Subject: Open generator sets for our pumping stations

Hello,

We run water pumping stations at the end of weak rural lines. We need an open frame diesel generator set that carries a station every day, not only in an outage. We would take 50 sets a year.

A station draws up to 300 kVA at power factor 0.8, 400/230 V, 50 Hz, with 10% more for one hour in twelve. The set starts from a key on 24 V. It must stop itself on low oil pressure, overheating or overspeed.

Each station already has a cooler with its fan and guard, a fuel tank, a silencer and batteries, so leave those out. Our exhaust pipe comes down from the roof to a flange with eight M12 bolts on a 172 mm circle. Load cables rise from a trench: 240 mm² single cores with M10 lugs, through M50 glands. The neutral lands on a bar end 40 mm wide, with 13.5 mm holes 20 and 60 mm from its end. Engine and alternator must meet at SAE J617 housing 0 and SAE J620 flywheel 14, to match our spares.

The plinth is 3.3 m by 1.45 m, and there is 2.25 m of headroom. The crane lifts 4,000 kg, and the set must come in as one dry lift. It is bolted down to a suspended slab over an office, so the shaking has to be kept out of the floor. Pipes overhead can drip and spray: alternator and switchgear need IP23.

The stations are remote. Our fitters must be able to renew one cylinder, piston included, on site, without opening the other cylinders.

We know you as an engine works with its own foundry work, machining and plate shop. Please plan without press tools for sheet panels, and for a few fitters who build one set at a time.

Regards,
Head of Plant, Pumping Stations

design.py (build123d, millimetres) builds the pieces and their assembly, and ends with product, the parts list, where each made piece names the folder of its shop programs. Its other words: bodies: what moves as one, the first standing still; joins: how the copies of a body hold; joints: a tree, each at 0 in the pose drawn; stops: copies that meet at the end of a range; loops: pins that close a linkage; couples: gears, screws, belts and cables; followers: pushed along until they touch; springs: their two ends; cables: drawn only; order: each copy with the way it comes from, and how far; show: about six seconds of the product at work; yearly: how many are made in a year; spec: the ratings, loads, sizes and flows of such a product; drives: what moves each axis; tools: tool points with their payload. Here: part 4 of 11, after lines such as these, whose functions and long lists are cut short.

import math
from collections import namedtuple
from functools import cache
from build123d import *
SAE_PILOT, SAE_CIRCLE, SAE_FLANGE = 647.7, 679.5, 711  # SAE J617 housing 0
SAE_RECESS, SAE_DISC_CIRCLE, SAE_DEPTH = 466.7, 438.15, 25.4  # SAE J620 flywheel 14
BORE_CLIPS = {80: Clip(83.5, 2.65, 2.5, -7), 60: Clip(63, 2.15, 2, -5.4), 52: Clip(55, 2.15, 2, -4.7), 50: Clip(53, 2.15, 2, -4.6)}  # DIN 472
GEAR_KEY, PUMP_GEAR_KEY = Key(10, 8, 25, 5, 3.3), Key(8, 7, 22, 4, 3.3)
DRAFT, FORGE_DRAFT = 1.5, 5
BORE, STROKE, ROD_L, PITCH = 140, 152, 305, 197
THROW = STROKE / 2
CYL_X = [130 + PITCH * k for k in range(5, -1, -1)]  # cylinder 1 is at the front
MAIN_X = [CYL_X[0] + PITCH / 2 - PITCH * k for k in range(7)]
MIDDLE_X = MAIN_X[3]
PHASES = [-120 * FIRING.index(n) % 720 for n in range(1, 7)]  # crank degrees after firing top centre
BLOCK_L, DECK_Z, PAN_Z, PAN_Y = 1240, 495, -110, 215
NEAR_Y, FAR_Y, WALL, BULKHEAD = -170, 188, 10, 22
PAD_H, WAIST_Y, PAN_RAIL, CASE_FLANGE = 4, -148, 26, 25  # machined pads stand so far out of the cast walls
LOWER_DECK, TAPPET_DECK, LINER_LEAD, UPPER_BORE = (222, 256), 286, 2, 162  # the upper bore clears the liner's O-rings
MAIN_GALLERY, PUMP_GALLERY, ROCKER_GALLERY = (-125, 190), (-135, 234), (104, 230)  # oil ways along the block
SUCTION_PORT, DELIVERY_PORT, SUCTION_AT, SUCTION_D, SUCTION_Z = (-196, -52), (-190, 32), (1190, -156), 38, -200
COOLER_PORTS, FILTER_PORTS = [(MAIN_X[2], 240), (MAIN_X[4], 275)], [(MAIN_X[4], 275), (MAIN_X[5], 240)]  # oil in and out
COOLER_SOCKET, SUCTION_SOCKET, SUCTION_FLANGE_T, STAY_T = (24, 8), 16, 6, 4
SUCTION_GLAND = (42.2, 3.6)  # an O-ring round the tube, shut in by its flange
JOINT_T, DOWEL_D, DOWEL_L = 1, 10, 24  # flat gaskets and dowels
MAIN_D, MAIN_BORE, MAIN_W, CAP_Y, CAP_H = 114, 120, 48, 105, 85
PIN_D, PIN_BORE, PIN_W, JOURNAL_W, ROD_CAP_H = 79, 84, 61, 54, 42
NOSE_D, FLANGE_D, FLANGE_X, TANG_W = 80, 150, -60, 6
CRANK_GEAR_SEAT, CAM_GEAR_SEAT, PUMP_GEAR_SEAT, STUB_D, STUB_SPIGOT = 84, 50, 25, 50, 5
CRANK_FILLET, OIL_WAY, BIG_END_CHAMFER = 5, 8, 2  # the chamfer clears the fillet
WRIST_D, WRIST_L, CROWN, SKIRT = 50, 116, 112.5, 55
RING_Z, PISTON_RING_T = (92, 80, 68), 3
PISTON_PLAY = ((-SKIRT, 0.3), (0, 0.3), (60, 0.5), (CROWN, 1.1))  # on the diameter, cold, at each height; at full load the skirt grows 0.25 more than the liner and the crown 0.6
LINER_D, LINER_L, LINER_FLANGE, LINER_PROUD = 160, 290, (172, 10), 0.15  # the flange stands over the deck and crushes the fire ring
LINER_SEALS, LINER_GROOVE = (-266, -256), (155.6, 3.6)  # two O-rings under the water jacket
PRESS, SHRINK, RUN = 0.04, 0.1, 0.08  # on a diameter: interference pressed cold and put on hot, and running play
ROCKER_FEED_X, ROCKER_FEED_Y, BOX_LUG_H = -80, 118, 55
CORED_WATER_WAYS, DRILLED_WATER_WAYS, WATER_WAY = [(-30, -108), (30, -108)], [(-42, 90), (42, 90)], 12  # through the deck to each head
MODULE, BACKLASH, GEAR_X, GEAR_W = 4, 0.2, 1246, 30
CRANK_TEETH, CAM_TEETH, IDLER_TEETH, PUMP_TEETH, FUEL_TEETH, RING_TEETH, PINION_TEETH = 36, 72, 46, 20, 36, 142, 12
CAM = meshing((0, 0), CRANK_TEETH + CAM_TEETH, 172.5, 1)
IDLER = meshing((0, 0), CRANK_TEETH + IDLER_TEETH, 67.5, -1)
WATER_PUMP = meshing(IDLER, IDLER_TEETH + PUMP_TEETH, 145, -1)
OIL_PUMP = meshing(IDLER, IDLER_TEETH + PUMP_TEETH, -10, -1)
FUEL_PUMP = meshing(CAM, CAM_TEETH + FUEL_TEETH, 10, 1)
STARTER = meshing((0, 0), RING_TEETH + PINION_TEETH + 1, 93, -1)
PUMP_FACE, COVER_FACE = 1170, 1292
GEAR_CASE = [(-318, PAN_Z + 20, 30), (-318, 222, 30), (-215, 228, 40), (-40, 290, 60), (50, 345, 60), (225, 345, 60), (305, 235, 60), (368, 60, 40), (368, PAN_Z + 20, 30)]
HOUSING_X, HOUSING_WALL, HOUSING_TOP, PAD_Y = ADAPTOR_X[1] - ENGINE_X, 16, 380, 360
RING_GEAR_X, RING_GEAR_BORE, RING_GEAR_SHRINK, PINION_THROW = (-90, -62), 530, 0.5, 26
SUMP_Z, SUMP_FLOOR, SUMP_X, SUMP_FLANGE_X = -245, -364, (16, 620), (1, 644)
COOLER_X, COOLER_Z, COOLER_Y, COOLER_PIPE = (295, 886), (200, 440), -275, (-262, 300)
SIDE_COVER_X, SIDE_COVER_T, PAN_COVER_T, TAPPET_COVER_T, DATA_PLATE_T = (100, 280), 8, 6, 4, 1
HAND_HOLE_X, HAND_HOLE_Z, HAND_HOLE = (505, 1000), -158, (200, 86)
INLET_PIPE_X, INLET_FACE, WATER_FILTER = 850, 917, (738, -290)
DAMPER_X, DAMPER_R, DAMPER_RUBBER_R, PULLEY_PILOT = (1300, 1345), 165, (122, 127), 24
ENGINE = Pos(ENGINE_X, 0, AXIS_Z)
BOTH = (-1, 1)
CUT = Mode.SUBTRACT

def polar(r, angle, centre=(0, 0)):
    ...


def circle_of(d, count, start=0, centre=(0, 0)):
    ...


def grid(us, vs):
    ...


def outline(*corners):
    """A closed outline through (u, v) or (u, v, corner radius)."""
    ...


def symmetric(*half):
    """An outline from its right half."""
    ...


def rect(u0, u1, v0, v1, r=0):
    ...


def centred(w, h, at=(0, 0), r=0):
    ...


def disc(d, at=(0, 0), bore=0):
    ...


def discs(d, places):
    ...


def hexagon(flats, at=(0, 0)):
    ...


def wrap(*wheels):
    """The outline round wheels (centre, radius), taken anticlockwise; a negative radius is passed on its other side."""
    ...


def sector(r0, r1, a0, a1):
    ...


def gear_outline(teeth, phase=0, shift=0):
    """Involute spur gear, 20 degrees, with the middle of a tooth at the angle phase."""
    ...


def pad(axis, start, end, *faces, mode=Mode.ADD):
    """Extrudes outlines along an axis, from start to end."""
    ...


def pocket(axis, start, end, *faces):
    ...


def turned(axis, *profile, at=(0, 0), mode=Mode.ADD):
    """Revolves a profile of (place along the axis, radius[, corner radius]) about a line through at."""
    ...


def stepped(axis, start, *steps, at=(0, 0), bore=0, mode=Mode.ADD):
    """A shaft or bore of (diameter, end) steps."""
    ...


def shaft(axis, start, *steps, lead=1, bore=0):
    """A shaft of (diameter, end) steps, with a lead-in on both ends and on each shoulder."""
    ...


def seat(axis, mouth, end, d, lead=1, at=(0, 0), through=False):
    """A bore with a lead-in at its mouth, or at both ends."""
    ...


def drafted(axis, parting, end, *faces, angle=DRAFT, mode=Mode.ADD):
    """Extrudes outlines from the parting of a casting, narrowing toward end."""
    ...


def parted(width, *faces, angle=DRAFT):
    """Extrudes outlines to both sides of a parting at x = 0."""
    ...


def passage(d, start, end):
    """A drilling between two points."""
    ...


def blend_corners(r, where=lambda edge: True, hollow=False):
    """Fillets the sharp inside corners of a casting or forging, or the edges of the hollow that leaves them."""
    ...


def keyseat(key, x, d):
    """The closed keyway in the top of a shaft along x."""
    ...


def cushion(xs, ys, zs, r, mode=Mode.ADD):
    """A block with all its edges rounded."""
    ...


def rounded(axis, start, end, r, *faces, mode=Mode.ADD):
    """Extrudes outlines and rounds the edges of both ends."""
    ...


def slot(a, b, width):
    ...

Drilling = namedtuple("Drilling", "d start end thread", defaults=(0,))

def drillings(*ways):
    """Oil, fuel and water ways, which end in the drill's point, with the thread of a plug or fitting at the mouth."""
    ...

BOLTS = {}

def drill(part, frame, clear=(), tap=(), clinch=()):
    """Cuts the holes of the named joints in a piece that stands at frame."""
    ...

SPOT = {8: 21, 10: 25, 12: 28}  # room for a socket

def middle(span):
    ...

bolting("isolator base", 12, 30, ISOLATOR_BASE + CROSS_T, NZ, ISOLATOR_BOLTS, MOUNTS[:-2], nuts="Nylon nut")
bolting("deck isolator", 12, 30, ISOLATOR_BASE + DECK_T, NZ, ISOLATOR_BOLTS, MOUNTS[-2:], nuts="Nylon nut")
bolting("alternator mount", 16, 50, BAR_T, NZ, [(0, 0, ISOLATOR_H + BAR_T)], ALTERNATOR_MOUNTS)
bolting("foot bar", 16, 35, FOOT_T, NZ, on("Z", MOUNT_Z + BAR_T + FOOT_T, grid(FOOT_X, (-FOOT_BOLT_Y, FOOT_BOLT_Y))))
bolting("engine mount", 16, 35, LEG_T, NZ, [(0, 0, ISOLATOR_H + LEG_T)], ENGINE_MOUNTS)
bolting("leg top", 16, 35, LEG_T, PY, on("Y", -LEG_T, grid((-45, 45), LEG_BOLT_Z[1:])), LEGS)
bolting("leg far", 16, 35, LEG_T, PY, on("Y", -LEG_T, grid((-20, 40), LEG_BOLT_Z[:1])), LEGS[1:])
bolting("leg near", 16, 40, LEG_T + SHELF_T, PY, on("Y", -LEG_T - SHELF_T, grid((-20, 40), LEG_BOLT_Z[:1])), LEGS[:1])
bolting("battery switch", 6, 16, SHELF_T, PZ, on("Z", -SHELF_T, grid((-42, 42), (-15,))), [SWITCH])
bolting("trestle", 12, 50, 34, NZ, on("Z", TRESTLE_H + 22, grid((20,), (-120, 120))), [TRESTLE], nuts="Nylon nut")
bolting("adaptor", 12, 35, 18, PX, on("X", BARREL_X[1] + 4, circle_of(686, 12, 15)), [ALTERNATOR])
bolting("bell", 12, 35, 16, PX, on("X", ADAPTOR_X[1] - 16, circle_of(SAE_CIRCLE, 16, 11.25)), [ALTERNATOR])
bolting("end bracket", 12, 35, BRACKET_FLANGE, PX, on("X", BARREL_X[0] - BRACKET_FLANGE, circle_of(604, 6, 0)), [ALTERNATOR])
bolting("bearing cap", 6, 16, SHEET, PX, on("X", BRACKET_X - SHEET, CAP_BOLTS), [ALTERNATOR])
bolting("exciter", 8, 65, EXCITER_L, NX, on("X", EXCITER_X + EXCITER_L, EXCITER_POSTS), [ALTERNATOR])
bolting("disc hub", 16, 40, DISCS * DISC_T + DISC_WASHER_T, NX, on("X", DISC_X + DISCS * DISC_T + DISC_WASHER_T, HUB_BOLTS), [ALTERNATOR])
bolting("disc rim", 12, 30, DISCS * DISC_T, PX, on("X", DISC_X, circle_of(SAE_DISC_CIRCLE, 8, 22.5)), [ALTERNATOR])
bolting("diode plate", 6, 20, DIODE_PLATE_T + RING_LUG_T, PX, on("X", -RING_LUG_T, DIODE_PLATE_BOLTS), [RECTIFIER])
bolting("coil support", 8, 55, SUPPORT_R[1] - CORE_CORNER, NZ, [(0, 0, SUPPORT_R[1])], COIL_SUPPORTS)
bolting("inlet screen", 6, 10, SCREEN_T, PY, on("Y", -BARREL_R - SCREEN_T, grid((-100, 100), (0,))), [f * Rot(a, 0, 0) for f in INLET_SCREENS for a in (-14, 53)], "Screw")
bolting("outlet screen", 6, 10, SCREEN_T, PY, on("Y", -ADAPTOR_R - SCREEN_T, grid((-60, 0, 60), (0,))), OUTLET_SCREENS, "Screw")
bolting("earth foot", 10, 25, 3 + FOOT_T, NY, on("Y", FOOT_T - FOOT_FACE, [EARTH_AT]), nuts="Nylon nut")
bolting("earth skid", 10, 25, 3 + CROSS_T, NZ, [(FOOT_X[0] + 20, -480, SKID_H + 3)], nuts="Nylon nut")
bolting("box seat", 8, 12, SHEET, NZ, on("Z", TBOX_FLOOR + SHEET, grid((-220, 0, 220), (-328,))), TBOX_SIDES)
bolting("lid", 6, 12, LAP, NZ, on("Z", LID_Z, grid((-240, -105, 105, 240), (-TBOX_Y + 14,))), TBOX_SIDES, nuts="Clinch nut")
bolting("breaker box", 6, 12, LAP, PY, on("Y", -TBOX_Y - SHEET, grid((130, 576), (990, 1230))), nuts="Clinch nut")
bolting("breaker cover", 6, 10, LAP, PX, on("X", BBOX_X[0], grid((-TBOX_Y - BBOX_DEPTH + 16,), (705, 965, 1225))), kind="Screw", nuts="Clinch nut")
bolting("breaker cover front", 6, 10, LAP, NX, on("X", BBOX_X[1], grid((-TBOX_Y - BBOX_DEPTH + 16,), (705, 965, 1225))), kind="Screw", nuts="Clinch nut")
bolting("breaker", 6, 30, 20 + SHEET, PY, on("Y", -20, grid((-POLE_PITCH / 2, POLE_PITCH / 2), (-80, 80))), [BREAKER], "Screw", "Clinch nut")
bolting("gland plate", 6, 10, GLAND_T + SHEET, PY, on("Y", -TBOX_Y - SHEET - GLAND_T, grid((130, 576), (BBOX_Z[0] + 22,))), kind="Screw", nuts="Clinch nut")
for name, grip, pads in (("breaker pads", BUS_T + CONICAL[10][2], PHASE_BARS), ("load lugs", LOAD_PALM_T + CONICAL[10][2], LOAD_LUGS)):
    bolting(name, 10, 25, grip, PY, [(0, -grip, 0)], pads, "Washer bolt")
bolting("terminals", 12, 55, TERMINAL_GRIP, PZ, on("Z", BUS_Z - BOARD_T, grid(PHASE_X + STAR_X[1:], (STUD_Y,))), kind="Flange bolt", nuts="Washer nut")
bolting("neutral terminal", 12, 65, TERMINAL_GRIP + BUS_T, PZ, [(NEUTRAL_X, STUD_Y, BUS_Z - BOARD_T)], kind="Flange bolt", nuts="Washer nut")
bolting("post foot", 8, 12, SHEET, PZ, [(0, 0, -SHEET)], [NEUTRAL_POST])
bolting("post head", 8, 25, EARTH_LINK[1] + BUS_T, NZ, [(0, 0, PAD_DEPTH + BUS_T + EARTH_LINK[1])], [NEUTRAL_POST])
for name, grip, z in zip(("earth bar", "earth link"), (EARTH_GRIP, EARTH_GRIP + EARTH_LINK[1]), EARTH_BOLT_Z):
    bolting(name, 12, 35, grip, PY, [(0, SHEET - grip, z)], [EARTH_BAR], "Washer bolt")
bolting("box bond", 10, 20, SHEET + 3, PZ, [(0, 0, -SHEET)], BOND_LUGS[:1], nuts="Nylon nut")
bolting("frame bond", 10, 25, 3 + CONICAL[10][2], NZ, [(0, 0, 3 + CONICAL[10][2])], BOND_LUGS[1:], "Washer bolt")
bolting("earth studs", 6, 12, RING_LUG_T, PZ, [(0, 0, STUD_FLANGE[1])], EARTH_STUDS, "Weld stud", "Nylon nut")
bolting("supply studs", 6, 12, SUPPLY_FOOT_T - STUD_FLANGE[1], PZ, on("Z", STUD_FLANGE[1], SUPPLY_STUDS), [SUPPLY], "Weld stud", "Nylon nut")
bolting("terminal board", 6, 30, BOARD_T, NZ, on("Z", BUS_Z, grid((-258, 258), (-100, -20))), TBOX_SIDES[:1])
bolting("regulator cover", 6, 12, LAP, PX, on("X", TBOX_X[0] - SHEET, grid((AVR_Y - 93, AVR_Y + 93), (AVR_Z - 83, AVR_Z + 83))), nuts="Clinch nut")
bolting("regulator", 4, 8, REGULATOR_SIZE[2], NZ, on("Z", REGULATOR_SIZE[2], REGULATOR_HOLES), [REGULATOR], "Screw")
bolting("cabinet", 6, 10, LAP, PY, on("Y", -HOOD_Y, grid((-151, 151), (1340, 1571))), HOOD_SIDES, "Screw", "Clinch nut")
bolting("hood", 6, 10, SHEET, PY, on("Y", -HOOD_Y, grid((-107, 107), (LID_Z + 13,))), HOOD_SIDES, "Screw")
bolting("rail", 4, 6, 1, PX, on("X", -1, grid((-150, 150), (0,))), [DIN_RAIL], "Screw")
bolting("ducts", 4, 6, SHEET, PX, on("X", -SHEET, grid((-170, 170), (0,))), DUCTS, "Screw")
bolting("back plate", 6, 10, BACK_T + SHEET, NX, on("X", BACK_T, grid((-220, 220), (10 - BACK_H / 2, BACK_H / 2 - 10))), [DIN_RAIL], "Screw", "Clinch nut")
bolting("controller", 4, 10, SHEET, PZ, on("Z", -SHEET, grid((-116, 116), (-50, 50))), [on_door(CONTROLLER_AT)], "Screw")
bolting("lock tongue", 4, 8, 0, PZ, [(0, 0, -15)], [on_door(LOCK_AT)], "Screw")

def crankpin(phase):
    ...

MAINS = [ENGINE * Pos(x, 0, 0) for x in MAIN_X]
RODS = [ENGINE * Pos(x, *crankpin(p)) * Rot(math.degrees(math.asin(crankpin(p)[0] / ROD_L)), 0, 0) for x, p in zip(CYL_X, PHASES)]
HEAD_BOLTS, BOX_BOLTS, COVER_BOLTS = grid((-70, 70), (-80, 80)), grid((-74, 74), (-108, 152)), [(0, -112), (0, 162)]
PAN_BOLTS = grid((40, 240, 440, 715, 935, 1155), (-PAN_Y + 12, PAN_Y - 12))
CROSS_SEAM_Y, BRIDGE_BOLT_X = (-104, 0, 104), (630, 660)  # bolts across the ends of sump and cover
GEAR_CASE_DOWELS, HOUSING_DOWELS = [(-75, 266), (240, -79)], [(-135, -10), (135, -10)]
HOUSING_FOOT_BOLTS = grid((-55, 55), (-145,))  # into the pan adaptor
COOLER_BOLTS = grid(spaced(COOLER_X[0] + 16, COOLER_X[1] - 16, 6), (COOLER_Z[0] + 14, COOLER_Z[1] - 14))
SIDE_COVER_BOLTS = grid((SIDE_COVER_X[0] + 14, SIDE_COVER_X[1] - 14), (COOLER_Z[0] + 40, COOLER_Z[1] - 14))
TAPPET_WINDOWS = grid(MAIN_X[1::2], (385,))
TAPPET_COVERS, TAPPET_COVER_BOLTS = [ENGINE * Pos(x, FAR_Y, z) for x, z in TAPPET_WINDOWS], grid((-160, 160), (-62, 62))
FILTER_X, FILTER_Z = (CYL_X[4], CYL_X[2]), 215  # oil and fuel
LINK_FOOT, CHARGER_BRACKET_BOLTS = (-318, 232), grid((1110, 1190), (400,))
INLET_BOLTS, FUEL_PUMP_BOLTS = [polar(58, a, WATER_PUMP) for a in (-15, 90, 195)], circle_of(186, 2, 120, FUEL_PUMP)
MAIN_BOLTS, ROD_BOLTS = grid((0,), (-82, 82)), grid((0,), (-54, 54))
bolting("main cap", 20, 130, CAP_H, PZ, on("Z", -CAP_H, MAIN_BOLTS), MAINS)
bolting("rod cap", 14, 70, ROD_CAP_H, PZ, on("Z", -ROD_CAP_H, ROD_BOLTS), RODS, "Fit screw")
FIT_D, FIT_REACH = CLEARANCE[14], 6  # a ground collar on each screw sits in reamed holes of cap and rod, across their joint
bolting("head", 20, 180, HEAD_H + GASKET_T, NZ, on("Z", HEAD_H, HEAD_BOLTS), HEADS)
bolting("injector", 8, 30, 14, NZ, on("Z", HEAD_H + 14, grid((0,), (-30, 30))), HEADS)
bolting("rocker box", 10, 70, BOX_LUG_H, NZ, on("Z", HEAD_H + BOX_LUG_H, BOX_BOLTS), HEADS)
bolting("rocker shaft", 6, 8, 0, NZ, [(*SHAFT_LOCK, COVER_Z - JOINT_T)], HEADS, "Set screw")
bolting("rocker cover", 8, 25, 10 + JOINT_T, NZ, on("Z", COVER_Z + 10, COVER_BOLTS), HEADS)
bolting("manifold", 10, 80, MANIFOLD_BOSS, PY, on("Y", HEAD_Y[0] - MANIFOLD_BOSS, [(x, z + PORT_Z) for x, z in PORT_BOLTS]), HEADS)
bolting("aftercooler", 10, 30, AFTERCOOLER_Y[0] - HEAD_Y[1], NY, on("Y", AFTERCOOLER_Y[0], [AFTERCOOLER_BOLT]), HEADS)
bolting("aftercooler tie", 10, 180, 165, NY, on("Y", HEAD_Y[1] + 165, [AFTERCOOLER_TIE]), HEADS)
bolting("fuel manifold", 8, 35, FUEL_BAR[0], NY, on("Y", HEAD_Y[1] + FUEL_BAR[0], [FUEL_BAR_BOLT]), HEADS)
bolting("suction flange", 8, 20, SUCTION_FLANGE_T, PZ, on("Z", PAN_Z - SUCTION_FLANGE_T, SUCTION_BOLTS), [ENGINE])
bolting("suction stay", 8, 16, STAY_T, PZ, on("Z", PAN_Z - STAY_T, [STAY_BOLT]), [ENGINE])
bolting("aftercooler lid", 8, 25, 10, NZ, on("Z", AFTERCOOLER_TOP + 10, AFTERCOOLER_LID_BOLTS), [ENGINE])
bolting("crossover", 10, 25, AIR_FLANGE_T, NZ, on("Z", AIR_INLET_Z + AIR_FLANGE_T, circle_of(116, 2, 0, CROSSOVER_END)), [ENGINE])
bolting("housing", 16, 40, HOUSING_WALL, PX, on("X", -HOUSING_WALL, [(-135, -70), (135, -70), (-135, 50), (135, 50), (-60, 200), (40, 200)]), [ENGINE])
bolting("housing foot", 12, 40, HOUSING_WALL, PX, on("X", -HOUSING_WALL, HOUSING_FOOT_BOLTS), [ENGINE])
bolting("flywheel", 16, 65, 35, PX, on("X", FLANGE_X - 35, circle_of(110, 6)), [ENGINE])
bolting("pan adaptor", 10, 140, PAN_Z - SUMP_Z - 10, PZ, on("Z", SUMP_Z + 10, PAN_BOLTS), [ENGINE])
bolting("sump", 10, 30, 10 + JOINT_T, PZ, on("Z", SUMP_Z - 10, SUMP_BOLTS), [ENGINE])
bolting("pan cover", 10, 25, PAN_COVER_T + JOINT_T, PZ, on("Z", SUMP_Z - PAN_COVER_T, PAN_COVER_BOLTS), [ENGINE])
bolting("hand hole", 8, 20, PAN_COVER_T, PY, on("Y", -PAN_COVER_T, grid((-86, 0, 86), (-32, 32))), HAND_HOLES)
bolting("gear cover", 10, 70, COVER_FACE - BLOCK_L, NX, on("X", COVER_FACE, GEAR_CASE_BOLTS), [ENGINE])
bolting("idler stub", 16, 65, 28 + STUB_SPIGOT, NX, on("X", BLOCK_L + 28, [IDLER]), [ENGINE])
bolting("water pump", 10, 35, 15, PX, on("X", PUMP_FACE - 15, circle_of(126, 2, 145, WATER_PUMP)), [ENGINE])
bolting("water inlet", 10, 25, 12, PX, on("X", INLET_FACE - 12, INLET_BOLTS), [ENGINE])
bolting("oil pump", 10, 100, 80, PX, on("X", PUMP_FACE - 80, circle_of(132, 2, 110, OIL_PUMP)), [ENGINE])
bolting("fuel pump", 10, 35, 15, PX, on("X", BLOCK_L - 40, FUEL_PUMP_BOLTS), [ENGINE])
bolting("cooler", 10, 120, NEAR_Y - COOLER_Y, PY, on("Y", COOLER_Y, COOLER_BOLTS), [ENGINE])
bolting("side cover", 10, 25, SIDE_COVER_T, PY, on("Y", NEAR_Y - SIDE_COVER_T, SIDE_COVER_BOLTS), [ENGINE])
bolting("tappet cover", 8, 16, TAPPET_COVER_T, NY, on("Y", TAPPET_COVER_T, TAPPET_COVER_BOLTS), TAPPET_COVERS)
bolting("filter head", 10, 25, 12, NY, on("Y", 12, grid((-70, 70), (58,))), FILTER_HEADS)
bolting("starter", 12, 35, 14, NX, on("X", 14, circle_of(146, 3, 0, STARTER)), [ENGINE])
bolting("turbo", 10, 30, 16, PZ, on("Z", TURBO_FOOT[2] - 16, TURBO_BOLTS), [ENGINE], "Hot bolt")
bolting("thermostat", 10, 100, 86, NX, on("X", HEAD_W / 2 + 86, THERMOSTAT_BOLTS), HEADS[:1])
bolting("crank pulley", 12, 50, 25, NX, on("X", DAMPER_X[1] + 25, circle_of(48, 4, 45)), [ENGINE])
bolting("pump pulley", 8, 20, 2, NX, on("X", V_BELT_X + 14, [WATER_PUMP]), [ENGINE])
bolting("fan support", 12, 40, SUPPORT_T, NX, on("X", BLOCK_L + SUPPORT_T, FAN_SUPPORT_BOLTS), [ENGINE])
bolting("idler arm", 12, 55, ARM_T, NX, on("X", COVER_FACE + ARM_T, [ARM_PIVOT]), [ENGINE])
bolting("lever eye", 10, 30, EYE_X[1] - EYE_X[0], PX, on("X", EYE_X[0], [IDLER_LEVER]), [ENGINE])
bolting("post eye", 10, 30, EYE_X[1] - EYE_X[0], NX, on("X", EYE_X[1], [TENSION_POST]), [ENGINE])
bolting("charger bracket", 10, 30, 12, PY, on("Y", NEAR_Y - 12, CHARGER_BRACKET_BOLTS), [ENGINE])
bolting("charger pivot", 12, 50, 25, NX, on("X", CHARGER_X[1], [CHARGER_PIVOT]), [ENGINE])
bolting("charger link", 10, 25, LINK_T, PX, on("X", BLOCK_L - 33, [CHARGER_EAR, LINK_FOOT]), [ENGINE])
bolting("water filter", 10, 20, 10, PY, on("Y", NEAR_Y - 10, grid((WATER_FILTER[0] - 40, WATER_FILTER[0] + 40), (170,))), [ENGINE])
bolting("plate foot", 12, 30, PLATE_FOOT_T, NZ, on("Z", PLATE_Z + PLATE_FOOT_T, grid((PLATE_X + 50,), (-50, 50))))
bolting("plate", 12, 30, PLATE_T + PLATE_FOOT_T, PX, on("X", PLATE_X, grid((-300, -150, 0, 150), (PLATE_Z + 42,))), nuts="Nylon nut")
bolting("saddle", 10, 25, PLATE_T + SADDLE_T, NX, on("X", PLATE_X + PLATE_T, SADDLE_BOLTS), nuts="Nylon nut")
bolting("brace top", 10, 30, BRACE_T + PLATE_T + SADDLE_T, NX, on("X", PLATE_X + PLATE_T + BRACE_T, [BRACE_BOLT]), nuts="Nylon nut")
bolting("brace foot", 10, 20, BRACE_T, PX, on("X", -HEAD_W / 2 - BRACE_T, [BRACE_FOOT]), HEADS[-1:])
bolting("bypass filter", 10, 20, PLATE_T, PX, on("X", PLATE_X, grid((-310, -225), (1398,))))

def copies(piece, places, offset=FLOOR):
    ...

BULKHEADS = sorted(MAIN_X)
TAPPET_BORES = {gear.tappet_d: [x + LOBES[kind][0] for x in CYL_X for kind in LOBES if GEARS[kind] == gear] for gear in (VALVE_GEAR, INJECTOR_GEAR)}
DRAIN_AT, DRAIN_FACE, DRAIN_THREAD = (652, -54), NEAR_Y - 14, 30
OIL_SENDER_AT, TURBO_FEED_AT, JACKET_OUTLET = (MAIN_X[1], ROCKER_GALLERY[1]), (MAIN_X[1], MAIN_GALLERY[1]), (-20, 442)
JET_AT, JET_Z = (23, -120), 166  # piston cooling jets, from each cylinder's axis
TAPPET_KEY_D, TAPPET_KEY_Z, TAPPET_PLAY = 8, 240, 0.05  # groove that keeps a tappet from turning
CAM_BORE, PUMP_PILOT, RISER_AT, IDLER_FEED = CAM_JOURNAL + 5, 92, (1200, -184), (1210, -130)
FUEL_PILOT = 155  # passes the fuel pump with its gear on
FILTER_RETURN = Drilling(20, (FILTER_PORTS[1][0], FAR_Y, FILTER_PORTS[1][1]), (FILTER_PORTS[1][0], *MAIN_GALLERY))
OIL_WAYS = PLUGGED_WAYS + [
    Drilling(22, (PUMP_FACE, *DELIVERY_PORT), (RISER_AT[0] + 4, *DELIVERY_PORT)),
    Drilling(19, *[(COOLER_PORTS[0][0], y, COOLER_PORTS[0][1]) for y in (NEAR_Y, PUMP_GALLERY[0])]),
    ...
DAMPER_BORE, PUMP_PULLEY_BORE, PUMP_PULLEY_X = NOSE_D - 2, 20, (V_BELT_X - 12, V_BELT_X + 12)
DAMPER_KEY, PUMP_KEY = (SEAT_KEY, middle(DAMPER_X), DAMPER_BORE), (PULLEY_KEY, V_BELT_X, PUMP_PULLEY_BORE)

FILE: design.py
PUMP_DRIVE_KEY = (PUMP_GEAR_KEY, GEAR_X + GEAR_W / 2, PUMP_GEAR_SEAT)
JACKET_WAY = Drilling(20, (0, *JACKET_OUTLET), (28, *JACKET_OUTLET), 24)  # coolant to the aftercooler
BLOCK_THREADS = ["main cap", "head", "housing", "pan adaptor", "suction flange", "suction stay", "gear cover", "idler stub", "water pump", "oil pump", "fuel pump",
                 "cooler", "side cover", "tappet cover", "filter head", "fan support", "charger bracket", "charger link", "water filter"]


def tang_notch(bore, side, xs=(0,)):
    """The notch in a joint face that locates a bearing shell, over (1) or under (-1) the joint."""
    pocket("Z", 0, side * 5, *discs(TANG_W, grid(xs, (side * bore / 2,))))


def oil_pump_ports():
    return wrap((SUCTION_PORT, 22), (DELIVERY_PORT, 17))


def fuel_pump_flange(ear):
    return [wrap((at, ear), (FUEL_PUMP, FUEL_PILOT / 2 + 6.5)) for at in FUEL_PUMP_BOLTS]


def block_outside(stock):
    near, far, rail = NEAR_Y + PAD_H, FAR_Y - PAD_H, PAN_Z + PAN_RAIL
    low, high, front, flange = PAN_Z - stock, DECK_Z + stock, BLOCK_L + stock, BLOCK_L - CASE_FLANGE
    pad("X", -stock, front, outline((-PAN_Y, low), (PAN_Y, low), (PAN_Y, rail, 4), (far, rail + 6, 10), (far, high), (near, high), (near, 194, 6), (WAIST_Y, 172, 20), (WAIST_Y, 125, 90), (NEAR_Y, 55, 120), (NEAR_Y, rail + 6, 12), (-PAN_Y, rail, 4)))
    pad("X", flange + 3, front, outline(*GEAR_CASE), wrap((LINK_FOOT, 16), (WATER_PUMP, 40)))  # gear case flange
    pad("X", flange - stock, flange + 4, disc(30, LINK_FOOT), *fuel_pump_flange(16))
    pad("X", PUMP_FACE + 2, BLOCK_L - 10, disc(148, WATER_PUMP), outline((-335, -88, 30), (NEAR_Y + 5, -88), (NEAR_Y + 8, 68), (-335, 68, 30)))  # pump seats
    pad("X", PUMP_FACE - stock, PUMP_FACE + 2, *discs(148, (WATER_PUMP, OIL_PUMP)), oil_pump_ports())
    pad("Z", 60, 270, rect(RISER_AT[0] - 20, RISER_AT[0] + 22, RISER_AT[1] - 20, WAIST_Y + 4, 12))  # oil riser
    pad("Y", -216, near, disc(38, (RISER_AT[0], PUMP_GALLERY[1])))
    pad("Y", NEAR_Y - stock, WAIST_Y + 2, rect(6, BLOCK_L - 6, COOLER_Z[1], high), rect(SIDE_COVER_X[0] - 4, COOLER_X[0] + 20, COOLER_Z[0] + 20, DECK_Z - 20, 12), rect(COOLER_X[0] - 3, COOLER_X[1] + 3, COOLER_Z[0] - 3, DECK_Z - 20, 14),
        centred(128, 150, (BRACKET_PARTING, BRACKET_Z[0] + 71), 10), centred(118, 58, (WATER_FILTER[0], 159), 10), disc(30, TURBO_FEED_AT))
    rounded("Y", NEAR_Y - 15, NEAR_Y + 7, 4, *[rect(x - 62, x + 62, 452, 484, 8) for x in CYL_X], mode=CUT)  # panels under the deck
    pad("Y", NEAR_Y - 5, NEAR_Y + 1, rect(130, 320, -62, 22, 14) - rect(140, 310, -52, 12, 8))
    rounded("Y", NEAR_Y - 14, NEAR_Y + 8, 6, rect(510, 590, -66, 22, 24))
    pad("Y", DRAIN_FACE - stock, NEAR_Y + 1, disc(46, DRAIN_AT))
    pad("Y", far - 1, FAR_Y + stock, *[centred(356, 156, at, 18) for at in TAPPET_WINDOWS], *[centred(246, 78, (x, FILTER_Z + 44), 10) for x in FILTER_X], disc(32, OIL_SENDER_AT))
    rounded("X", -7, 7, 4, *[outline((far - 8, rail - 10, 5), (PAN_Y - 3, rail - 10, 5), (far + 10, 190, 20), (far - 8, 205, 5)).moved(Pos(0, 0, x)) for x in MAIN_X[2:]])  # ribs


def crank_bays(stock):
    """The rooms between the bulkheads, round the galleries and the bearing saddles."""
    near, waist, far, low = NEAR_Y + WALL, WAIST_Y + WALL, FAR_Y - PAD_H - WALL, PAN_Z - 20
    with BuildPart() as bays:
        rounded("X", BULKHEAD / 2, PITCH - BULKHEAD / 2, 8, *[outline((near, low, 9), (far, low, 9), (far, LOWER_DECK[0], 12), (-103, LOWER_DECK[0], 12), (-103, 169, 18), (waist, 169, 10), (waist, 123, 80), (near, 53, 110)).moved(Pos(0, 0, x)) for x in BULKHEADS[:-1]])
        pocket("X", 0, BLOCK_L, disc(28, ROCKER_GALLERY))
        passage(32, FILTER_RETURN.start, FILTER_RETURN.end)
        for x in MAIN_X:
            half = MAIN_W / 2 + (stock if x == MIDDLE_X else -0.5)
            pocket("X", x - half, x + half, symmetric((CAP_Y, -stock), (CAP_Y, 66, 10), (40, 84, 30)))
        pocket("Z", JET_Z - stock, MAIN_GALLERY[1], *discs(22, [(x + JET_AT[0], JET_AT[1]) for x in CYL_X]))
        pocket("X", MAIN_X[0] - 28, BLOCK_L, disc(40, IDLER))
        pocket("X", PUMP_FACE - 8, BLOCK_L, outline((near - 5, low), (-112, low), (-112, -82, 10), (-138, -40, 20), (near - 5, -28)))  # suction boss
    return bays.part


def water_jacket(stock):
    """The room round the liners, with its windows and its ways to the heads."""
    near, floor, roof, far = NEAR_Y + PAD_H + WALL, LOWER_DECK[1], DECK_Z - 24, 98
    with BuildPart() as jacket:
        rounded("X", 24, BLOCK_L - 32, 8, outline((near, floor, 10), (far, floor, 10), (far, roof, 10), (near + 16, roof, 12), (near, COOLER_Z[1], 20)))
        pocket("Z", DECK_Z - 70, DECK_Z, *discs(44, [(x + dx, y) for x in CYL_X for dx, y in HEAD_BOLTS]))
        pocket("Z", floor, DECK_Z, *discs(22, [(x + ROCKER_FEED_X, ROCKER_GALLERY[0]) for x in CYL_X]))
        pocket("Y", NEAR_Y, NEAR_Y + 32, *discs(24, COOLER_BOLTS + SIDE_COVER_BOLTS + CHARGER_BRACKET_BOLTS))
        pocket("Y", NEAR_Y, FAR_Y, slot(COOLER_PORTS[1], (COOLER_PORTS[1][0], floor - 20), 32))
        pad("Y", NEAR_Y - stock, near + 3, *[rect(*span, 272, 400, 20) for span in ((SIDE_COVER_X[0] + 32, SIDE_COVER_X[1] - 32), (COOLER_X[0] + 40, COOLER_X[0] + 100), (COOLER_X[1] - 166, COOLER_X[1] - 40))])
        pad("Z", roof - 1, DECK_Z + stock, *discs(22, [(x + dx, y) for x in CYL_X for dx, y in CORED_WATER_WAYS]))
    return jacket.part


def pushrod_gallery(stock):
    """The room over the tappets; the oil from the heads falls through it into the crank bays."""
    far, roof = FAR_Y - PAD_H - WALL, DECK_Z - 18
    with BuildPart() as gallery:
        cushion((24, BLOCK_L - 32), (108, far), (TAPPET_DECK, roof), 6)
        pocket("Z", TAPPET_DECK, DECK_Z, *discs(22, [(x + ROCKER_FEED_X, ROCKER_GALLERY[0]) for x in CYL_X]))
        pocket("Y", far - 10, FAR_Y, *discs(22, [(x + dx, z + dz) for x, z in TAPPET_WINDOWS for dx, dz in TAPPET_COVER_BOLTS]))
        pocket("Y", 0, FAR_Y, disc(34, COOLER_PORTS[1]))
        pad("Y", far - 1, FAR_Y + stock, *[centred(290, 100, at, 20) for at in TAPPET_WINDOWS])
        pad("Z", roof - 8, DECK_Z + stock, *[rect(x - 51, x + 51, 111, 153, 16) for x in CYL_X])
        pad("Z", LOWER_DECK[0] - 14, TAPPET_DECK + 8, *[rect(x - 50, x + 50, 154, far - 1, 8) for x in CYL_X])
    return gallery.part


def liner_hole(stock):
    """Through both decks, with a lead-in for the O-rings in the lower one."""
    r, upper, lower = LINER_D / 2 - stock, UPPER_BORE / 2 - stock, LOWER_DECK[1]
    with BuildPart() as hole:  # the lead-in is cast
        turned("Z", (DECK_Z + stock, 0), (DECK_Z + stock, upper), (lower, upper), (lower, LINER_D / 2 + LINER_LEAD), (lower - 2 * (LINER_LEAD + stock), r), (LOWER_DECK[0] - 20, r), (LOWER_DECK[0] - 20, 0))
    return hole.part


def block_body(stock=0):
    block_outside(stock)
    for room in (crank_bays, water_jacket, pushrod_gallery):
        add(room(stock), mode=CUT)
    under, front = 2 * stock, BLOCK_L + stock
    pocket("X", -stock, front, rect(stock - CAP_Y, CAP_Y - stock, PAN_Z - stock, -stock), disc(MAIN_BORE - under), disc(CAM_BORE - under, CAM))
    pocket("X", CYL_X[-1], front, disc(56, (0, 150)), disc(32, (142, -50)))  # breathing and drain holes in the bulkheads
    pocket("X", PUMP_FACE - stock, front, *discs(PUMP_PILOT - under, (WATER_PUMP, OIL_PUMP)), disc(FUEL_PILOT - under, FUEL_PUMP))
    add(copies(liner_hole(stock), [Pos(x, 0, 0) for x in CYL_X]), mode=CUT)
    rounded("X", SUCTION_AT[0] - 13, SUCTION_AT[0] + 17, 6, slot(SUCTION_PORT, (SUCTION_AT[1], -64), 34), mode=CUT)  # suction way to the oil pump
    pocket("X", PUMP_FACE - stock, SUCTION_AT[0], disc(32, SUCTION_PORT))
    pocket("Z", PAN_Z - stock, -64, disc(31, SUCTION_AT))


def saddle_groove(x):
    """Leads the oil behind the upper shell to its hole, and on to the camshaft."""
    return rect(x - 6, x + 6, -44, 46, 5.5)


def idler_groove():
    return slot(IDLER, (IDLER_FEED[1] - 1, IDLER[1]), 9)


SADDLE_GROOVE_Z, IDLER_GROOVE_X = MAIN_BORE / 2 + 5, BLOCK_L - STUB_SPIGOT - 2
DECK_WATER_WAYS, WATER_WAY_DEPTH = [(x + dx, y) for x in CYL_X for dx, y in DRILLED_WATER_WAYS], 32

def make_block():
    with BuildPart() as part:
        block_body()
        tang_notch(MAIN_BORE, 1, MAIN_X)
        pocket("Z", 0, SADDLE_GROOVE_Z, *map(saddle_groove, MAIN_X))
        pocket("X", BLOCK_L - STUB_SPIGOT, BLOCK_L, disc(STUB_D, IDLER))
        pocket("X", IDLER_GROOVE_X, BLOCK_L, idler_groove())
        pocket("Z", DECK_Z - LINER_FLANGE[1], DECK_Z, *discs(LINER_FLANGE[0], grid(CYL_X, (0,))))
        for d, xs in TAPPET_BORES.items():
            pocket("Z", LOWER_DECK[0] - 10, TAPPET_DECK + 1, *discs(d, grid(xs, CAM[:1])))
            pocket("Z", TAPPET_KEY_Z, TAPPET_DECK + 1, *discs(TAPPET_KEY_D, grid(xs, (CAM[0] + d / 2,))))
        pocket("Z", DECK_Z - WATER_WAY_DEPTH, DECK_Z, *discs(WATER_WAY, DECK_WATER_WAYS))
        stepped("Z", PAN_Z, (SUCTION_GLAND[0], PAN_Z + SUCTION_GLAND[1]), (SUCTION_D + 0.2, PAN_Z + SUCTION_SOCKET), at=SUCTION_AT, mode=CUT)
        pocket("Y", NEAR_Y, NEAR_Y + COOLER_SOCKET[1], *discs(COOLER_SOCKET[0], COOLER_PORTS))
        pocket("Y", DRAIN_FACE, NEAR_Y + 2 * WALL, disc(DRAIN_THREAD, DRAIN_AT))
        pocket("X", 0, DOWEL_L / 2, *discs(DOWEL_D, HOUSING_DOWELS))
        pocket("X", BLOCK_L - DOWEL_L / 2, BLOCK_L, *discs(DOWEL_D, GEAR_CASE_DOWELS), disc(BOLTS["charger link"].d, LINK_FOOT))
        drillings(*OIL_WAYS, JACKET_WAY)
        drill(part, ENGINE, tap=BLOCK_THREADS)
    return part.part


def make_liner():
    r, flange, (groove_d, groove_w) = (LINER_D - RUN) / 2, (LINER_FLANGE[0] + PRESS) / 2, LINER_GROOVE
    with BuildPart() as part:
        turned("Z", (-LINER_L, 0), (-LINER_L, r - 1.5), (5 - LINER_L, r), (-LINER_FLANGE[1], r), (-LINER_FLANGE[1], flange - 0.5), (1 - LINER_FLANGE[1], flange), (LINER_PROUD, flange), (LINER_PROUD, 0))
        seat("Z", -LINER_L, LINER_PROUD, BORE, 1.5)
        for z in LINER_SEALS:
            pocket("Z", z - groove_w / 2, z + groove_w / 2, disc(LINER_D + 1, bore=groove_d))
    return part.part


def main_cap_body(stock=0):
    """With the stock on its joint face, registers and bolt seats."""
    parted(MAIN_W + 2 * stock, symmetric((35, -CAP_H - 14, 20), (58, -CAP_H - 3, 10), (CAP_Y - 2, -CAP_H - 3, 4), (CAP_Y - 2, -32, 4), (CAP_Y + 3, -24, 4), (CAP_Y + 3, 4, 2)))


def make_main_cap():
    with BuildPart() as part:
        main_cap_body()
        pad("Z", -2 * CAP_H, 0, centred(2 * MAIN_W, 2 * CAP_Y), mode=Mode.INTERSECT)
        pocket("X", -MAIN_W, MAIN_W, disc(MAIN_BORE))
        pocket("Z", -2 * CAP_H, -CAP_H, *discs(36, MAIN_BOLTS))
        tang_notch(MAIN_BORE, -1)
        drill(part, MAINS[0], ["main cap"])
    return part.part


def make_shell(bore, journal, width, flange=0):
    r = (journal + RUN) / 2
    with BuildPart() as part:
        pad("X", -width / 2, width / 2, sector(r, bore / 2, 0, 180))
        pad("Z", 0, 4, rect(-2, 2, bore / 2 - 1.5, bore / 2 + 2))  # tang
        if flange:
            for s in BOTH:
                pad("X", s * MAIN_W / 2, s * width / 2, sector(r, flange / 2, 0, 180))
            side = [(width, 0), (width, flange / 2), (width / 2, flange / 2), (width / 2, r, CRANK_FILLET + 0.5)]
            turned("X", *side, *[(-x, *rest) for x, *rest in reversed(side)], mode=CUT)
        if journal == MAIN_D:
            pocket("X", -3, 3, disc(2 * r + 2))  # oil groove
            pocket("Z", 0, bore, disc(OIL_WAY))
    return part.part


WEB_SPAN, WEB_SHOULDER = PITCH - JOURNAL_W, CRANK_FILLET + 0.2
CRANK_KEY = (GEAR_KEY, GEAR_X + GEAR_W / 2, CRANK_GEAR_SEAT)
# From the crown of each pin to the far side of the next main journal outward
CRANK_OIL_WAYS = [(Vector(x, *polar(THROW + PIN_D / 2, 90 - p)), Vector(x + math.copysign(PITCH / 2, x - MIDDLE_X), *polar(-MAIN_D / 2, 90 - p))) for x, p in zip(CYL_X, PHASES)]


def crank_web(phase):
    return symmetric((38, -126, 60), (96, -88, 12), (66, -14, 30), (54, THROW + 48, 46)).rotate(Axis.Z, -phase)


def journal(x, d, width, shoulder=WEB_SHOULDER):
    """Profile of a journal between two webs."""
    return [(x - width / 2, d / 2 + shoulder), (x - width / 2, d / 2, CRANK_FILLET), (x + width / 2, d / 2, CRANK_FILLET), (x + width / 2, d / 2 + shoulder)]


def crank_ends(stock=0):
    """Profiles from the rear face to the last web, and from the first web to the nose, with stock on what is ground."""
    flange, main, gear, seal, damper = (d / 2 + stock for d in (FLANGE_D, MAIN_D, CRANK_GEAR_SEAT + SHRINK, NOSE_D, DAMPER_BORE + PRESS))
    rear, front, step = MAIN_X[-1] + JOURNAL_W / 2, MAIN_X[0] - JOURNAL_W / 2, GEAR_X + GEAR_W + 2
    return ([(FLANGE_X, flange - 1), (FLANGE_X + 2, flange), (-2, flange), (-2, main, CRANK_FILLET), (rear, main, CRANK_FILLET), (rear, main + WEB_SHOULDER)],
            [(front, main + WEB_SHOULDER), (front, main, CRANK_FILLET), (GEAR_X, main), (GEAR_X, gear), (step - 2, gear), (step, gear - 1), (step, seal), (DAMPER_X[0], seal), (DAMPER_X[0], damper), (DAMPER_X[1] - 2, damper), (DAMPER_X[1], damper - 1)])


def make_crankshaft():
    with BuildPart() as part:
        for s in BOTH:
            pad("X", s * PIN_W / 2, s * WEB_SPAN / 2, *[crank_web(p).moved(Pos(0, 0, x)) for x, p in zip(CYL_X, PHASES)])
        mains = [(profile, (0, 0)) for profile in (*crank_ends(), *(journal(x, MAIN_D, JOURNAL_W) for x in MAIN_X[1:-1]))]
        for profile, at in mains + [(journal(x, PIN_D, PIN_W), crankpin(p)) for x, p in zip(CYL_X, PHASES)]:
            turned("X", (profile[0][0], 0), *profile, (profile[-1][0], 0), at=at)
        for pin, main in CRANK_OIL_WAYS:
            passage(OIL_WAY, pin * 1.05 - main * 0.05, main * 1.05 - pin * 0.05)
        keyseat(*CRANK_KEY)
        keyseat(*DAMPER_KEY)
        seat("X", DAMPER_X[1], DAMPER_X[1] - 6, PULLEY_PILOT)
        drill(part, ENGINE, tap=["flywheel", "crank pulley"])
    return part.part


ROD_W, ROD_HALF, SMALL_END_W, SMALL_END_BORE = PIN_W - 0.4, 65, 52, WRIST_D + 5  # the big end passes up through the liner


def rod_body(stock=0):
    """As forged, with the stock on its joint face."""
    parted(ROD_W + 2 * stock, symmetric((ROD_HALF, -4, 3), (ROD_HALF, 40, 10), (28, 66, 10)), angle=FORGE_DRAFT)
    parted(34, symmetric((52, 44), (26, 85, 60), (21, ROD_L - 20)), angle=FORGE_DRAFT)
    parted(SMALL_END_W + 2 * stock, disc(WRIST_D + 30, (0, ROD_L)), angle=FORGE_DRAFT)
    for s in BOTH:
        drafted("X", s * 17, s * 5, symmetric((16, 85, 11), (13, ROD_L - 52, 11)), angle=2 * FORGE_DRAFT, mode=CUT)
    blend_corners(3)


def make_rod():
    with BuildPart() as part:
        rod_body()
        pocket("X", -ROD_W, ROD_W, rect(-ROD_HALF - 1, ROD_HALF + 1, -10, 0))
        seat("X", -ROD_W / 2, ROD_W / 2, PIN_BORE, BIG_END_CHAMFER, through=True)
        pocket("Z", 0, FIT_REACH + 1, *discs(FIT_D, ROD_BOLTS))
        seat("X", SMALL_END_W / 2, -SMALL_END_W / 2, SMALL_END_BORE, 0.5, (0, ROD_L))
        pocket("Z", ROD_L, ROD_L + WRIST_D, disc(OIL_WAY))  # catches the oil that falls from the crown
        turned("Z", (0, 0), (0, TANG_W / 2), (5, TANG_W / 2), (5 + 0.3 * TANG_W, 0), at=(0, PIN_BORE / 2), mode=CUT)  # drilled notch for the shell's tang
        drill(part, RODS[0], tap=["rod cap"])
    return part.part


def make_oiled_bush(d, bore, length):
    with BuildPart() as part:
        pad("X", -length / 2, length / 2, disc(d + PRESS, bore=bore))
        pocket("Z", 0, d, disc(OIL_WAY))
    return part.part


def rod_cap_body(stock=0):
    parted(ROD_W + 2 * stock, symmetric((24, -62, 20), (40, -ROD_CAP_H - 3, 6), (ROD_HALF, -ROD_CAP_H - 3, 4), (ROD_HALF, 4, 3)), angle=FORGE_DRAFT)


def make_rod_cap():
    with BuildPart() as part:
        rod_cap_body()
        pocket("X", -ROD_W, ROD_W, rect(-ROD_HALF - 1, ROD_HALF + 1, 0, 10))
        seat("X", -ROD_W / 2, ROD_W / 2, PIN_BORE, BIG_END_CHAMFER, through=True)
        pocket("Z", -2 * ROD_CAP_H, -ROD_CAP_H, *discs(25, ROD_BOLTS))
        tang_notch(PIN_BORE, -1)
        drill(part, RODS[0], ["rod cap"])
    return part.part


PISTON_R, RING_GROOVE, WRIST_CLIP = (BORE - PISTON_PLAY[0][1]) / 2, (BORE - 13.5, PISTON_RING_T + 0.05), BORE_CLIPS[WRIST_D]


def piston_hollows():
    """The inside round the pin's bosses, and the bowl in the crown, as forged."""
    r = BORE / 2
    with BuildPart() as bosses:
        pad("X", -r, r, symmetric((0, -44, 45), (r, -8), (r, CROWN)))
        pocket("Y", -r, r, symmetric((SMALL_END_W / 2 + 6, -SKIRT), (SMALL_END_W / 2 - 2.5, CROWN)))
    with BuildPart() as hollows:
        turned("Z", (-SKIRT - 5, 0), (-SKIRT - 5, r - 6), (20, r - 11, 30), (CROWN - 40, r - 20, 14), (CROWN - 38, 0))
        add(bosses.part, mode=CUT)
        blend_corners(3, lambda edge: (edge @ 0.5).Z > -SKIRT, hollow=True)
        turned("Z", (CROWN + 5, 0), (CROWN + 5, 54), (CROWN - 19, 50, 10), (CROWN - 6.5, 0))  # compression 14.5 to 1
    return hollows.part


def piston_barrel():
    (low, skirt), *flank = [(z, (BORE - play) / 2) for z, play in PISTON_PLAY]
    turned("Z", (low, 0), (low, skirt - 0.5), (low + 1, skirt), *flank, (CROWN, 0))


def make_piston():
    with BuildPart() as part:
        piston_barrel()
        add(piston_hollows(), mode=CUT)
        pocket("X", -BORE, BORE, disc(WRIST_D))
        for s in BOTH:
            pocket("X", s * WRIST_L / 2, s * (WRIST_L / 2 + WRIST_CLIP.width), disc(WRIST_CLIP.groove))
        for z in RING_Z:
            pocket("Z", z, z + RING_GROOVE[1], disc(BORE + 2, bore=RING_GROOVE[0]))
        pocket("Y", -BORE, BORE, disc(2.5, (0, RING_Z[-1] + PISTON_RING_T / 2)))  # drains behind the oil ring
    return part.part


def make_piston_ring():
    with BuildPart() as part:
        pad("Z", 0, PISTON_RING_T, disc(BORE, bore=BORE - 11.5))
        pocket("Z", 0, PISTON_RING_T, rect(0, BORE, -0.3, 0.3))
    return part.part


def make_wrist_pin():
    with BuildPart() as part:
        shaft("Z", 0, (WRIST_D - 0.03, WRIST_L), lead=0.5, bore=24)
    return part.part


FLYWHEEL_R, FLYWHEEL_BORE = 275, 50


def flywheel_sides():
    """Profiles from the bore outward: the engine's side with the ring gear's seat, and the alternator's with the SAE 14 recess."""
    floor, pilot, seat_r, web = HOUSING_X + SAE_DEPTH, FLANGE_D / 2 + 0.02, (RING_GEAR_BORE + RING_GEAR_SHRINK) / 2, FLANGE_X - BOLTS["flywheel"].grip
    return ([(FLANGE_X, FLYWHEEL_BORE / 2), (FLANGE_X, pilot), (FLANGE_X + 6, pilot), (FLANGE_X + 6, 92), (FLANGE_X - 14, 112, 12), (FLANGE_X - 14, 222, 8), (RING_GEAR_X[1], 232), (RING_GEAR_X[1], seat_r - 1), (RING_GEAR_X[1] - 2, seat_r), (RING_GEAR_X[0], seat_r), (RING_GEAR_X[0], FLYWHEEL_R)],
            [(web, FLYWHEEL_BORE / 2), (web, 201, 12), (floor, 204), (floor, SAE_RECESS / 2), (floor - 7, SAE_RECESS / 2), (floor - 8, SAE_RECESS / 2 + 1), (floor - 8, FLYWHEEL_R)])


def make_flywheel():
    front, back = flywheel_sides()
    with BuildPart() as part:
        turned("X", *front, *back[::-1])
        drill(part, ENGINE, ["flywheel"], ["disc rim"])
    return part.part


def make_ring_gear():
    with BuildPart() as part:
        pad("X", *RING_GEAR_X, gear_outline(RING_TEETH))
        seat("X", *RING_GEAR_X, RING_GEAR_BORE)
    return part.part


PICKUP = ENGINE * Pos(middle(RING_GEAR_X), 0, 0) * Rot(-38, 0, 0) * Pos(0, 0, MODULE * (RING_TEETH / 2 + 1) + 0.8)


HOUSING_THREADS, HOUSING_ROOM_R, REAR_SEAL_D, PICKUP_BOSS = ["bell", "leg top", "leg near", "leg far", "starter", "plate foot"], 321, 180, 52
LIFTING_THREAD = (20, 36)  # for eye bolts DIN 580
HOUSING_EYE, HOUSING_SEAT, PICKUP_D = (-135, 0), 460, 16


def housing_body(stock=0):
    x0, r, room = HOUSING_X, SAE_FLANGE / 2, HOUSING_ROOM_R
    turned("X", (x0 - stock, 0), (x0 - stock, r), (x0 + 32, r, 4), (x0 + 38, 338, 6), (-1, 335, 16), (-1, 316), (stock, 316), (stock, 0))
    pad("Z", 290, HOUSING_TOP + stock, rect(x0 + 30, -85, -120, 120, 8), rect(-100, -24, -72, 72, 8))  # top pad
    pad("Y", -PAD_Y - stock, PAD_Y + stock, rect(x0 + 14, -38, -152, 18, 10))  # mounting pads
    rounded("Y", -322, 322, 5, rect(x0 + 34, -70, 160, 225, 8))
    rounded("X", x0 + 4, -20, 6, rect(-150, 150, -366, -280, 14))  # drain pad
    turned("X", (x0 + 36, 0), (x0 + 36, 68, 22), (-20, 70, 5), (-20, 88, 4), (stock, 88), (stock, 0), at=STARTER)
    rounded("X", -85, -2, 8, *discs(44, circle_of(146, 3, 0, STARTER)[1:]))
    turned("X", (x0 - stock, 0), (x0 - stock, room), (-HOUSING_WALL - 1, room, 14), (-HOUSING_WALL - 1, REAR_SEAL_D / 2 - stock), (stock, REAR_SEAL_D / 2 - stock), (stock, 0), mode=CUT)
    pocket("X", -100, -30, disc(PUMP_PILOT - 8, STARTER))
    pocket("X", -30, stock, disc(PUMP_PILOT - 2 * stock, STARTER))
    add(Solid.make_cylinder(16, 14 + stock, Plane(ENGINE.inverse() * PICKUP).offset(PICKUP_BOSS - 14)))


def housing_lands():
    """Milled back from the starter's seat by the gasket's thickness."""
    return rect(-205, 330, -330, 330), rect(-330, -195, -330, 0)


def make_housing_gasket():
    with BuildPart() as part:
        pad("X", -JOINT_T, 0, outline((-158, -170, 20), (158, -170, 20), (158, 75, 20), (64, 130, 20), (64, 224, 20), (-84, 224, 20), (-158, 70, 20)))
        pocket("X", -JOINT_T, 0, disc(REAR_SEAL_D + 4), rect(-CAP_Y, CAP_Y, PAN_Z, 0, 3), *discs(DOWEL_D + 0.5, HOUSING_DOWELS))
        drill(part, ENGINE, ["housing", "housing foot"])
    return part.part


def make_flywheel_housing():
    with BuildPart() as part:
        housing_body()
        seat("X", HOUSING_X, HOUSING_X + 12, SAE_PILOT)  # SAE 0 pilot
        pocket("X", -HOUSING_WALL - 2, -HOUSING_WALL, disc(HOUSING_SEAT))  # seat of the bolts
        seat("X", -HOUSING_WALL, 0, REAR_SEAL_D)
        pocket("X", -JOINT_T, 0, *housing_lands())
        pocket("X", -HOUSING_WALL, 0, *discs(DOWEL_D + 0.02, HOUSING_DOWELS))
        pocket("Z", HOUSING_TOP - LIFTING_THREAD[1], HOUSING_TOP, disc(LIFTING_THREAD[0], HOUSING_EYE))
        add(Solid.make_cylinder(PICKUP_D / 2, 80, Plane(ENGINE.inverse() * PICKUP)), mode=CUT)
        drill(part, ENGINE, ["housing", "housing foot"], HOUSING_THREADS)
    return part.part


def make_pickup():
    with BuildPart() as part:
        stepped("Z", 0, (10, 6), (PICKUP_D, 76))
        pad("Z", 52, 60, hexagon(22))
    return part.part


PAN_FACES, PAN_FLANGE_Y, PAN_ROOM_Y, PAN_BRIDGE = (SUMP_Z + JOINT_T, PAN_Z - JOINT_T), PAN_Y + 7, PAN_Y - 29, (SUMP_X[1] - 45, BRIDGE_BOLT_X[1] + 16)
FILLER_AT, DIPSTICK_AT, FILLER_Z, FILLER_D, DIPSTICK_D, PAN_SEAT = (502, 252), (556, 252), -132, 42, 16, SPOT[10]
PAN_THREADS = ["sump", "pan cover", "hand hole", "housing foot"]


def pan_opening(x0=25, x1=BLOCK_L - 25):
    return rect(x0, x1, -PAN_ROOM_Y, PAN_ROOM_Y, 20)


def pan_adaptor_body(stock=0):
    low, high, wall, ends = PAN_FACES[0] - stock, PAN_FACES[1] + stock, PAN_Y - 2, (-stock, BLOCK_L + stock)
    pad("X", *ends, symmetric((PAN_FLANGE_Y, low), (PAN_FLANGE_Y, SUMP_Z + 34, 4), (wall, SUMP_Z + 40, 5), (wall, high)))
    pad("Z", SUMP_Z + 30, high, *[centred(14, 2 * PAN_Y + 12, (x, 0), 5) for x in (165, 880, 1130)])  # ribs
    pad("Y", -PAN_Y - stock, 1 - wall, *[centred(*HAND_HOLE, (x, HAND_HOLE_Z), 14) for x in HAND_HOLE_X])
    cushion((460, 590), (PAN_ROOM_Y + 2, 292), (SUMP_Z + 6, FILLER_Z - 4), 14)  # filler pocket
    pad("Z", FILLER_Z - 8, FILLER_Z + stock, disc(56, FILLER_AT), disc(28, DIPSTICK_AT))
    pocket("Z", low, high, pan_opening())
    pad("Z", low, SUMP_Z + 16, rect(*PAN_BRIDGE, -PAN_ROOM_Y, PAN_ROOM_Y))  # bridge between sump and cover
    pad("Z", low, SUMP_Z + 36, *[slot(*grid(BRIDGE_BOLT_X, (y,)), 24) for y in CROSS_SEAM_Y])  # bosses, which keep the threads blind
    pad("X", 20, 44, *discs(28, HOUSING_FOOT_BOLTS))
    cushion((472, 578), (PAN_Y + 4, 282), (SUMP_Z + 16, FILLER_Z - 16), 8, CUT)
    pocket("Y", PAN_ROOM_Y, PAN_Y + 20, outline((508, SUMP_Z + 18, 8), (572, SUMP_Z + 18, 8), (572, FILLER_Z - 22, 8), (508, FILLER_Z - 22, 8)))
    pocket("Y", -PAN_Y - stock, -PAN_ROOM_Y, *[centred(100, 40, (x, HAND_HOLE_Z), 12) for x in HAND_HOLE_X])


def make_pan_adaptor():
    with BuildPart() as part:
        pan_adaptor_body()
        pocket("Z", SUMP_Z, SUMP_Z + 10, *discs(PAN_SEAT, PAN_BOLTS))
        pocket("Z", FILLER_Z - 20, FILLER_Z, disc(FILLER_D, FILLER_AT), disc(DIPSTICK_D, DIPSTICK_AT))
        drill(part, ENGINE, ["pan adaptor"], PAN_THREADS)
    return part.part


def make_pan_gasket():
    with BuildPart() as part:
        pad("Z", PAN_FACES[1], PAN_Z, rect(0, BLOCK_L, 2 - PAN_Y, PAN_Y - 2, 1) - pan_opening())
        drill(part, ENGINE, ["pan adaptor"])
    return part.part


def make_sump_gasket():
    with BuildPart() as part:
        pad("Z", SUMP_Z, PAN_FACES[0], rect(0, BLOCK_L, -PAN_FLANGE_Y, PAN_FLANGE_Y, 10))
        pocket("Z", SUMP_Z, PAN_FACES[0], pan_opening(x1=PAN_BRIDGE[0]), pan_opening(x0=PAN_BRIDGE[1]))
        drill(part, ENGINE, ["sump", "pan cover"])
    return part.part


def make_filler_cap():
    with BuildPart() as part:
        stepped("Z", -14, (FILLER_D, 0), (54, 8))
        rounded("Z", 2, 26, 3, centred(52, 12, r=5))
    return part.part


def make_dipstick():
    with BuildPart() as part:
        stepped("Z", -92, (5, -14), (DIPSTICK_D, 0), (24, 10), (8, 44))
        pad("Y", -3, 3, disc(38, (0, 60), 26))
        for z in (-88, -78):  # low and full marks
            pocket("Z", z, z + 1, disc(6, bore=4))
    return part.part


SUCTION_WALL, SUCTION_BEND, STRAINER_X, STRAINER_Z = 2, 76, 300, (-346, -316)
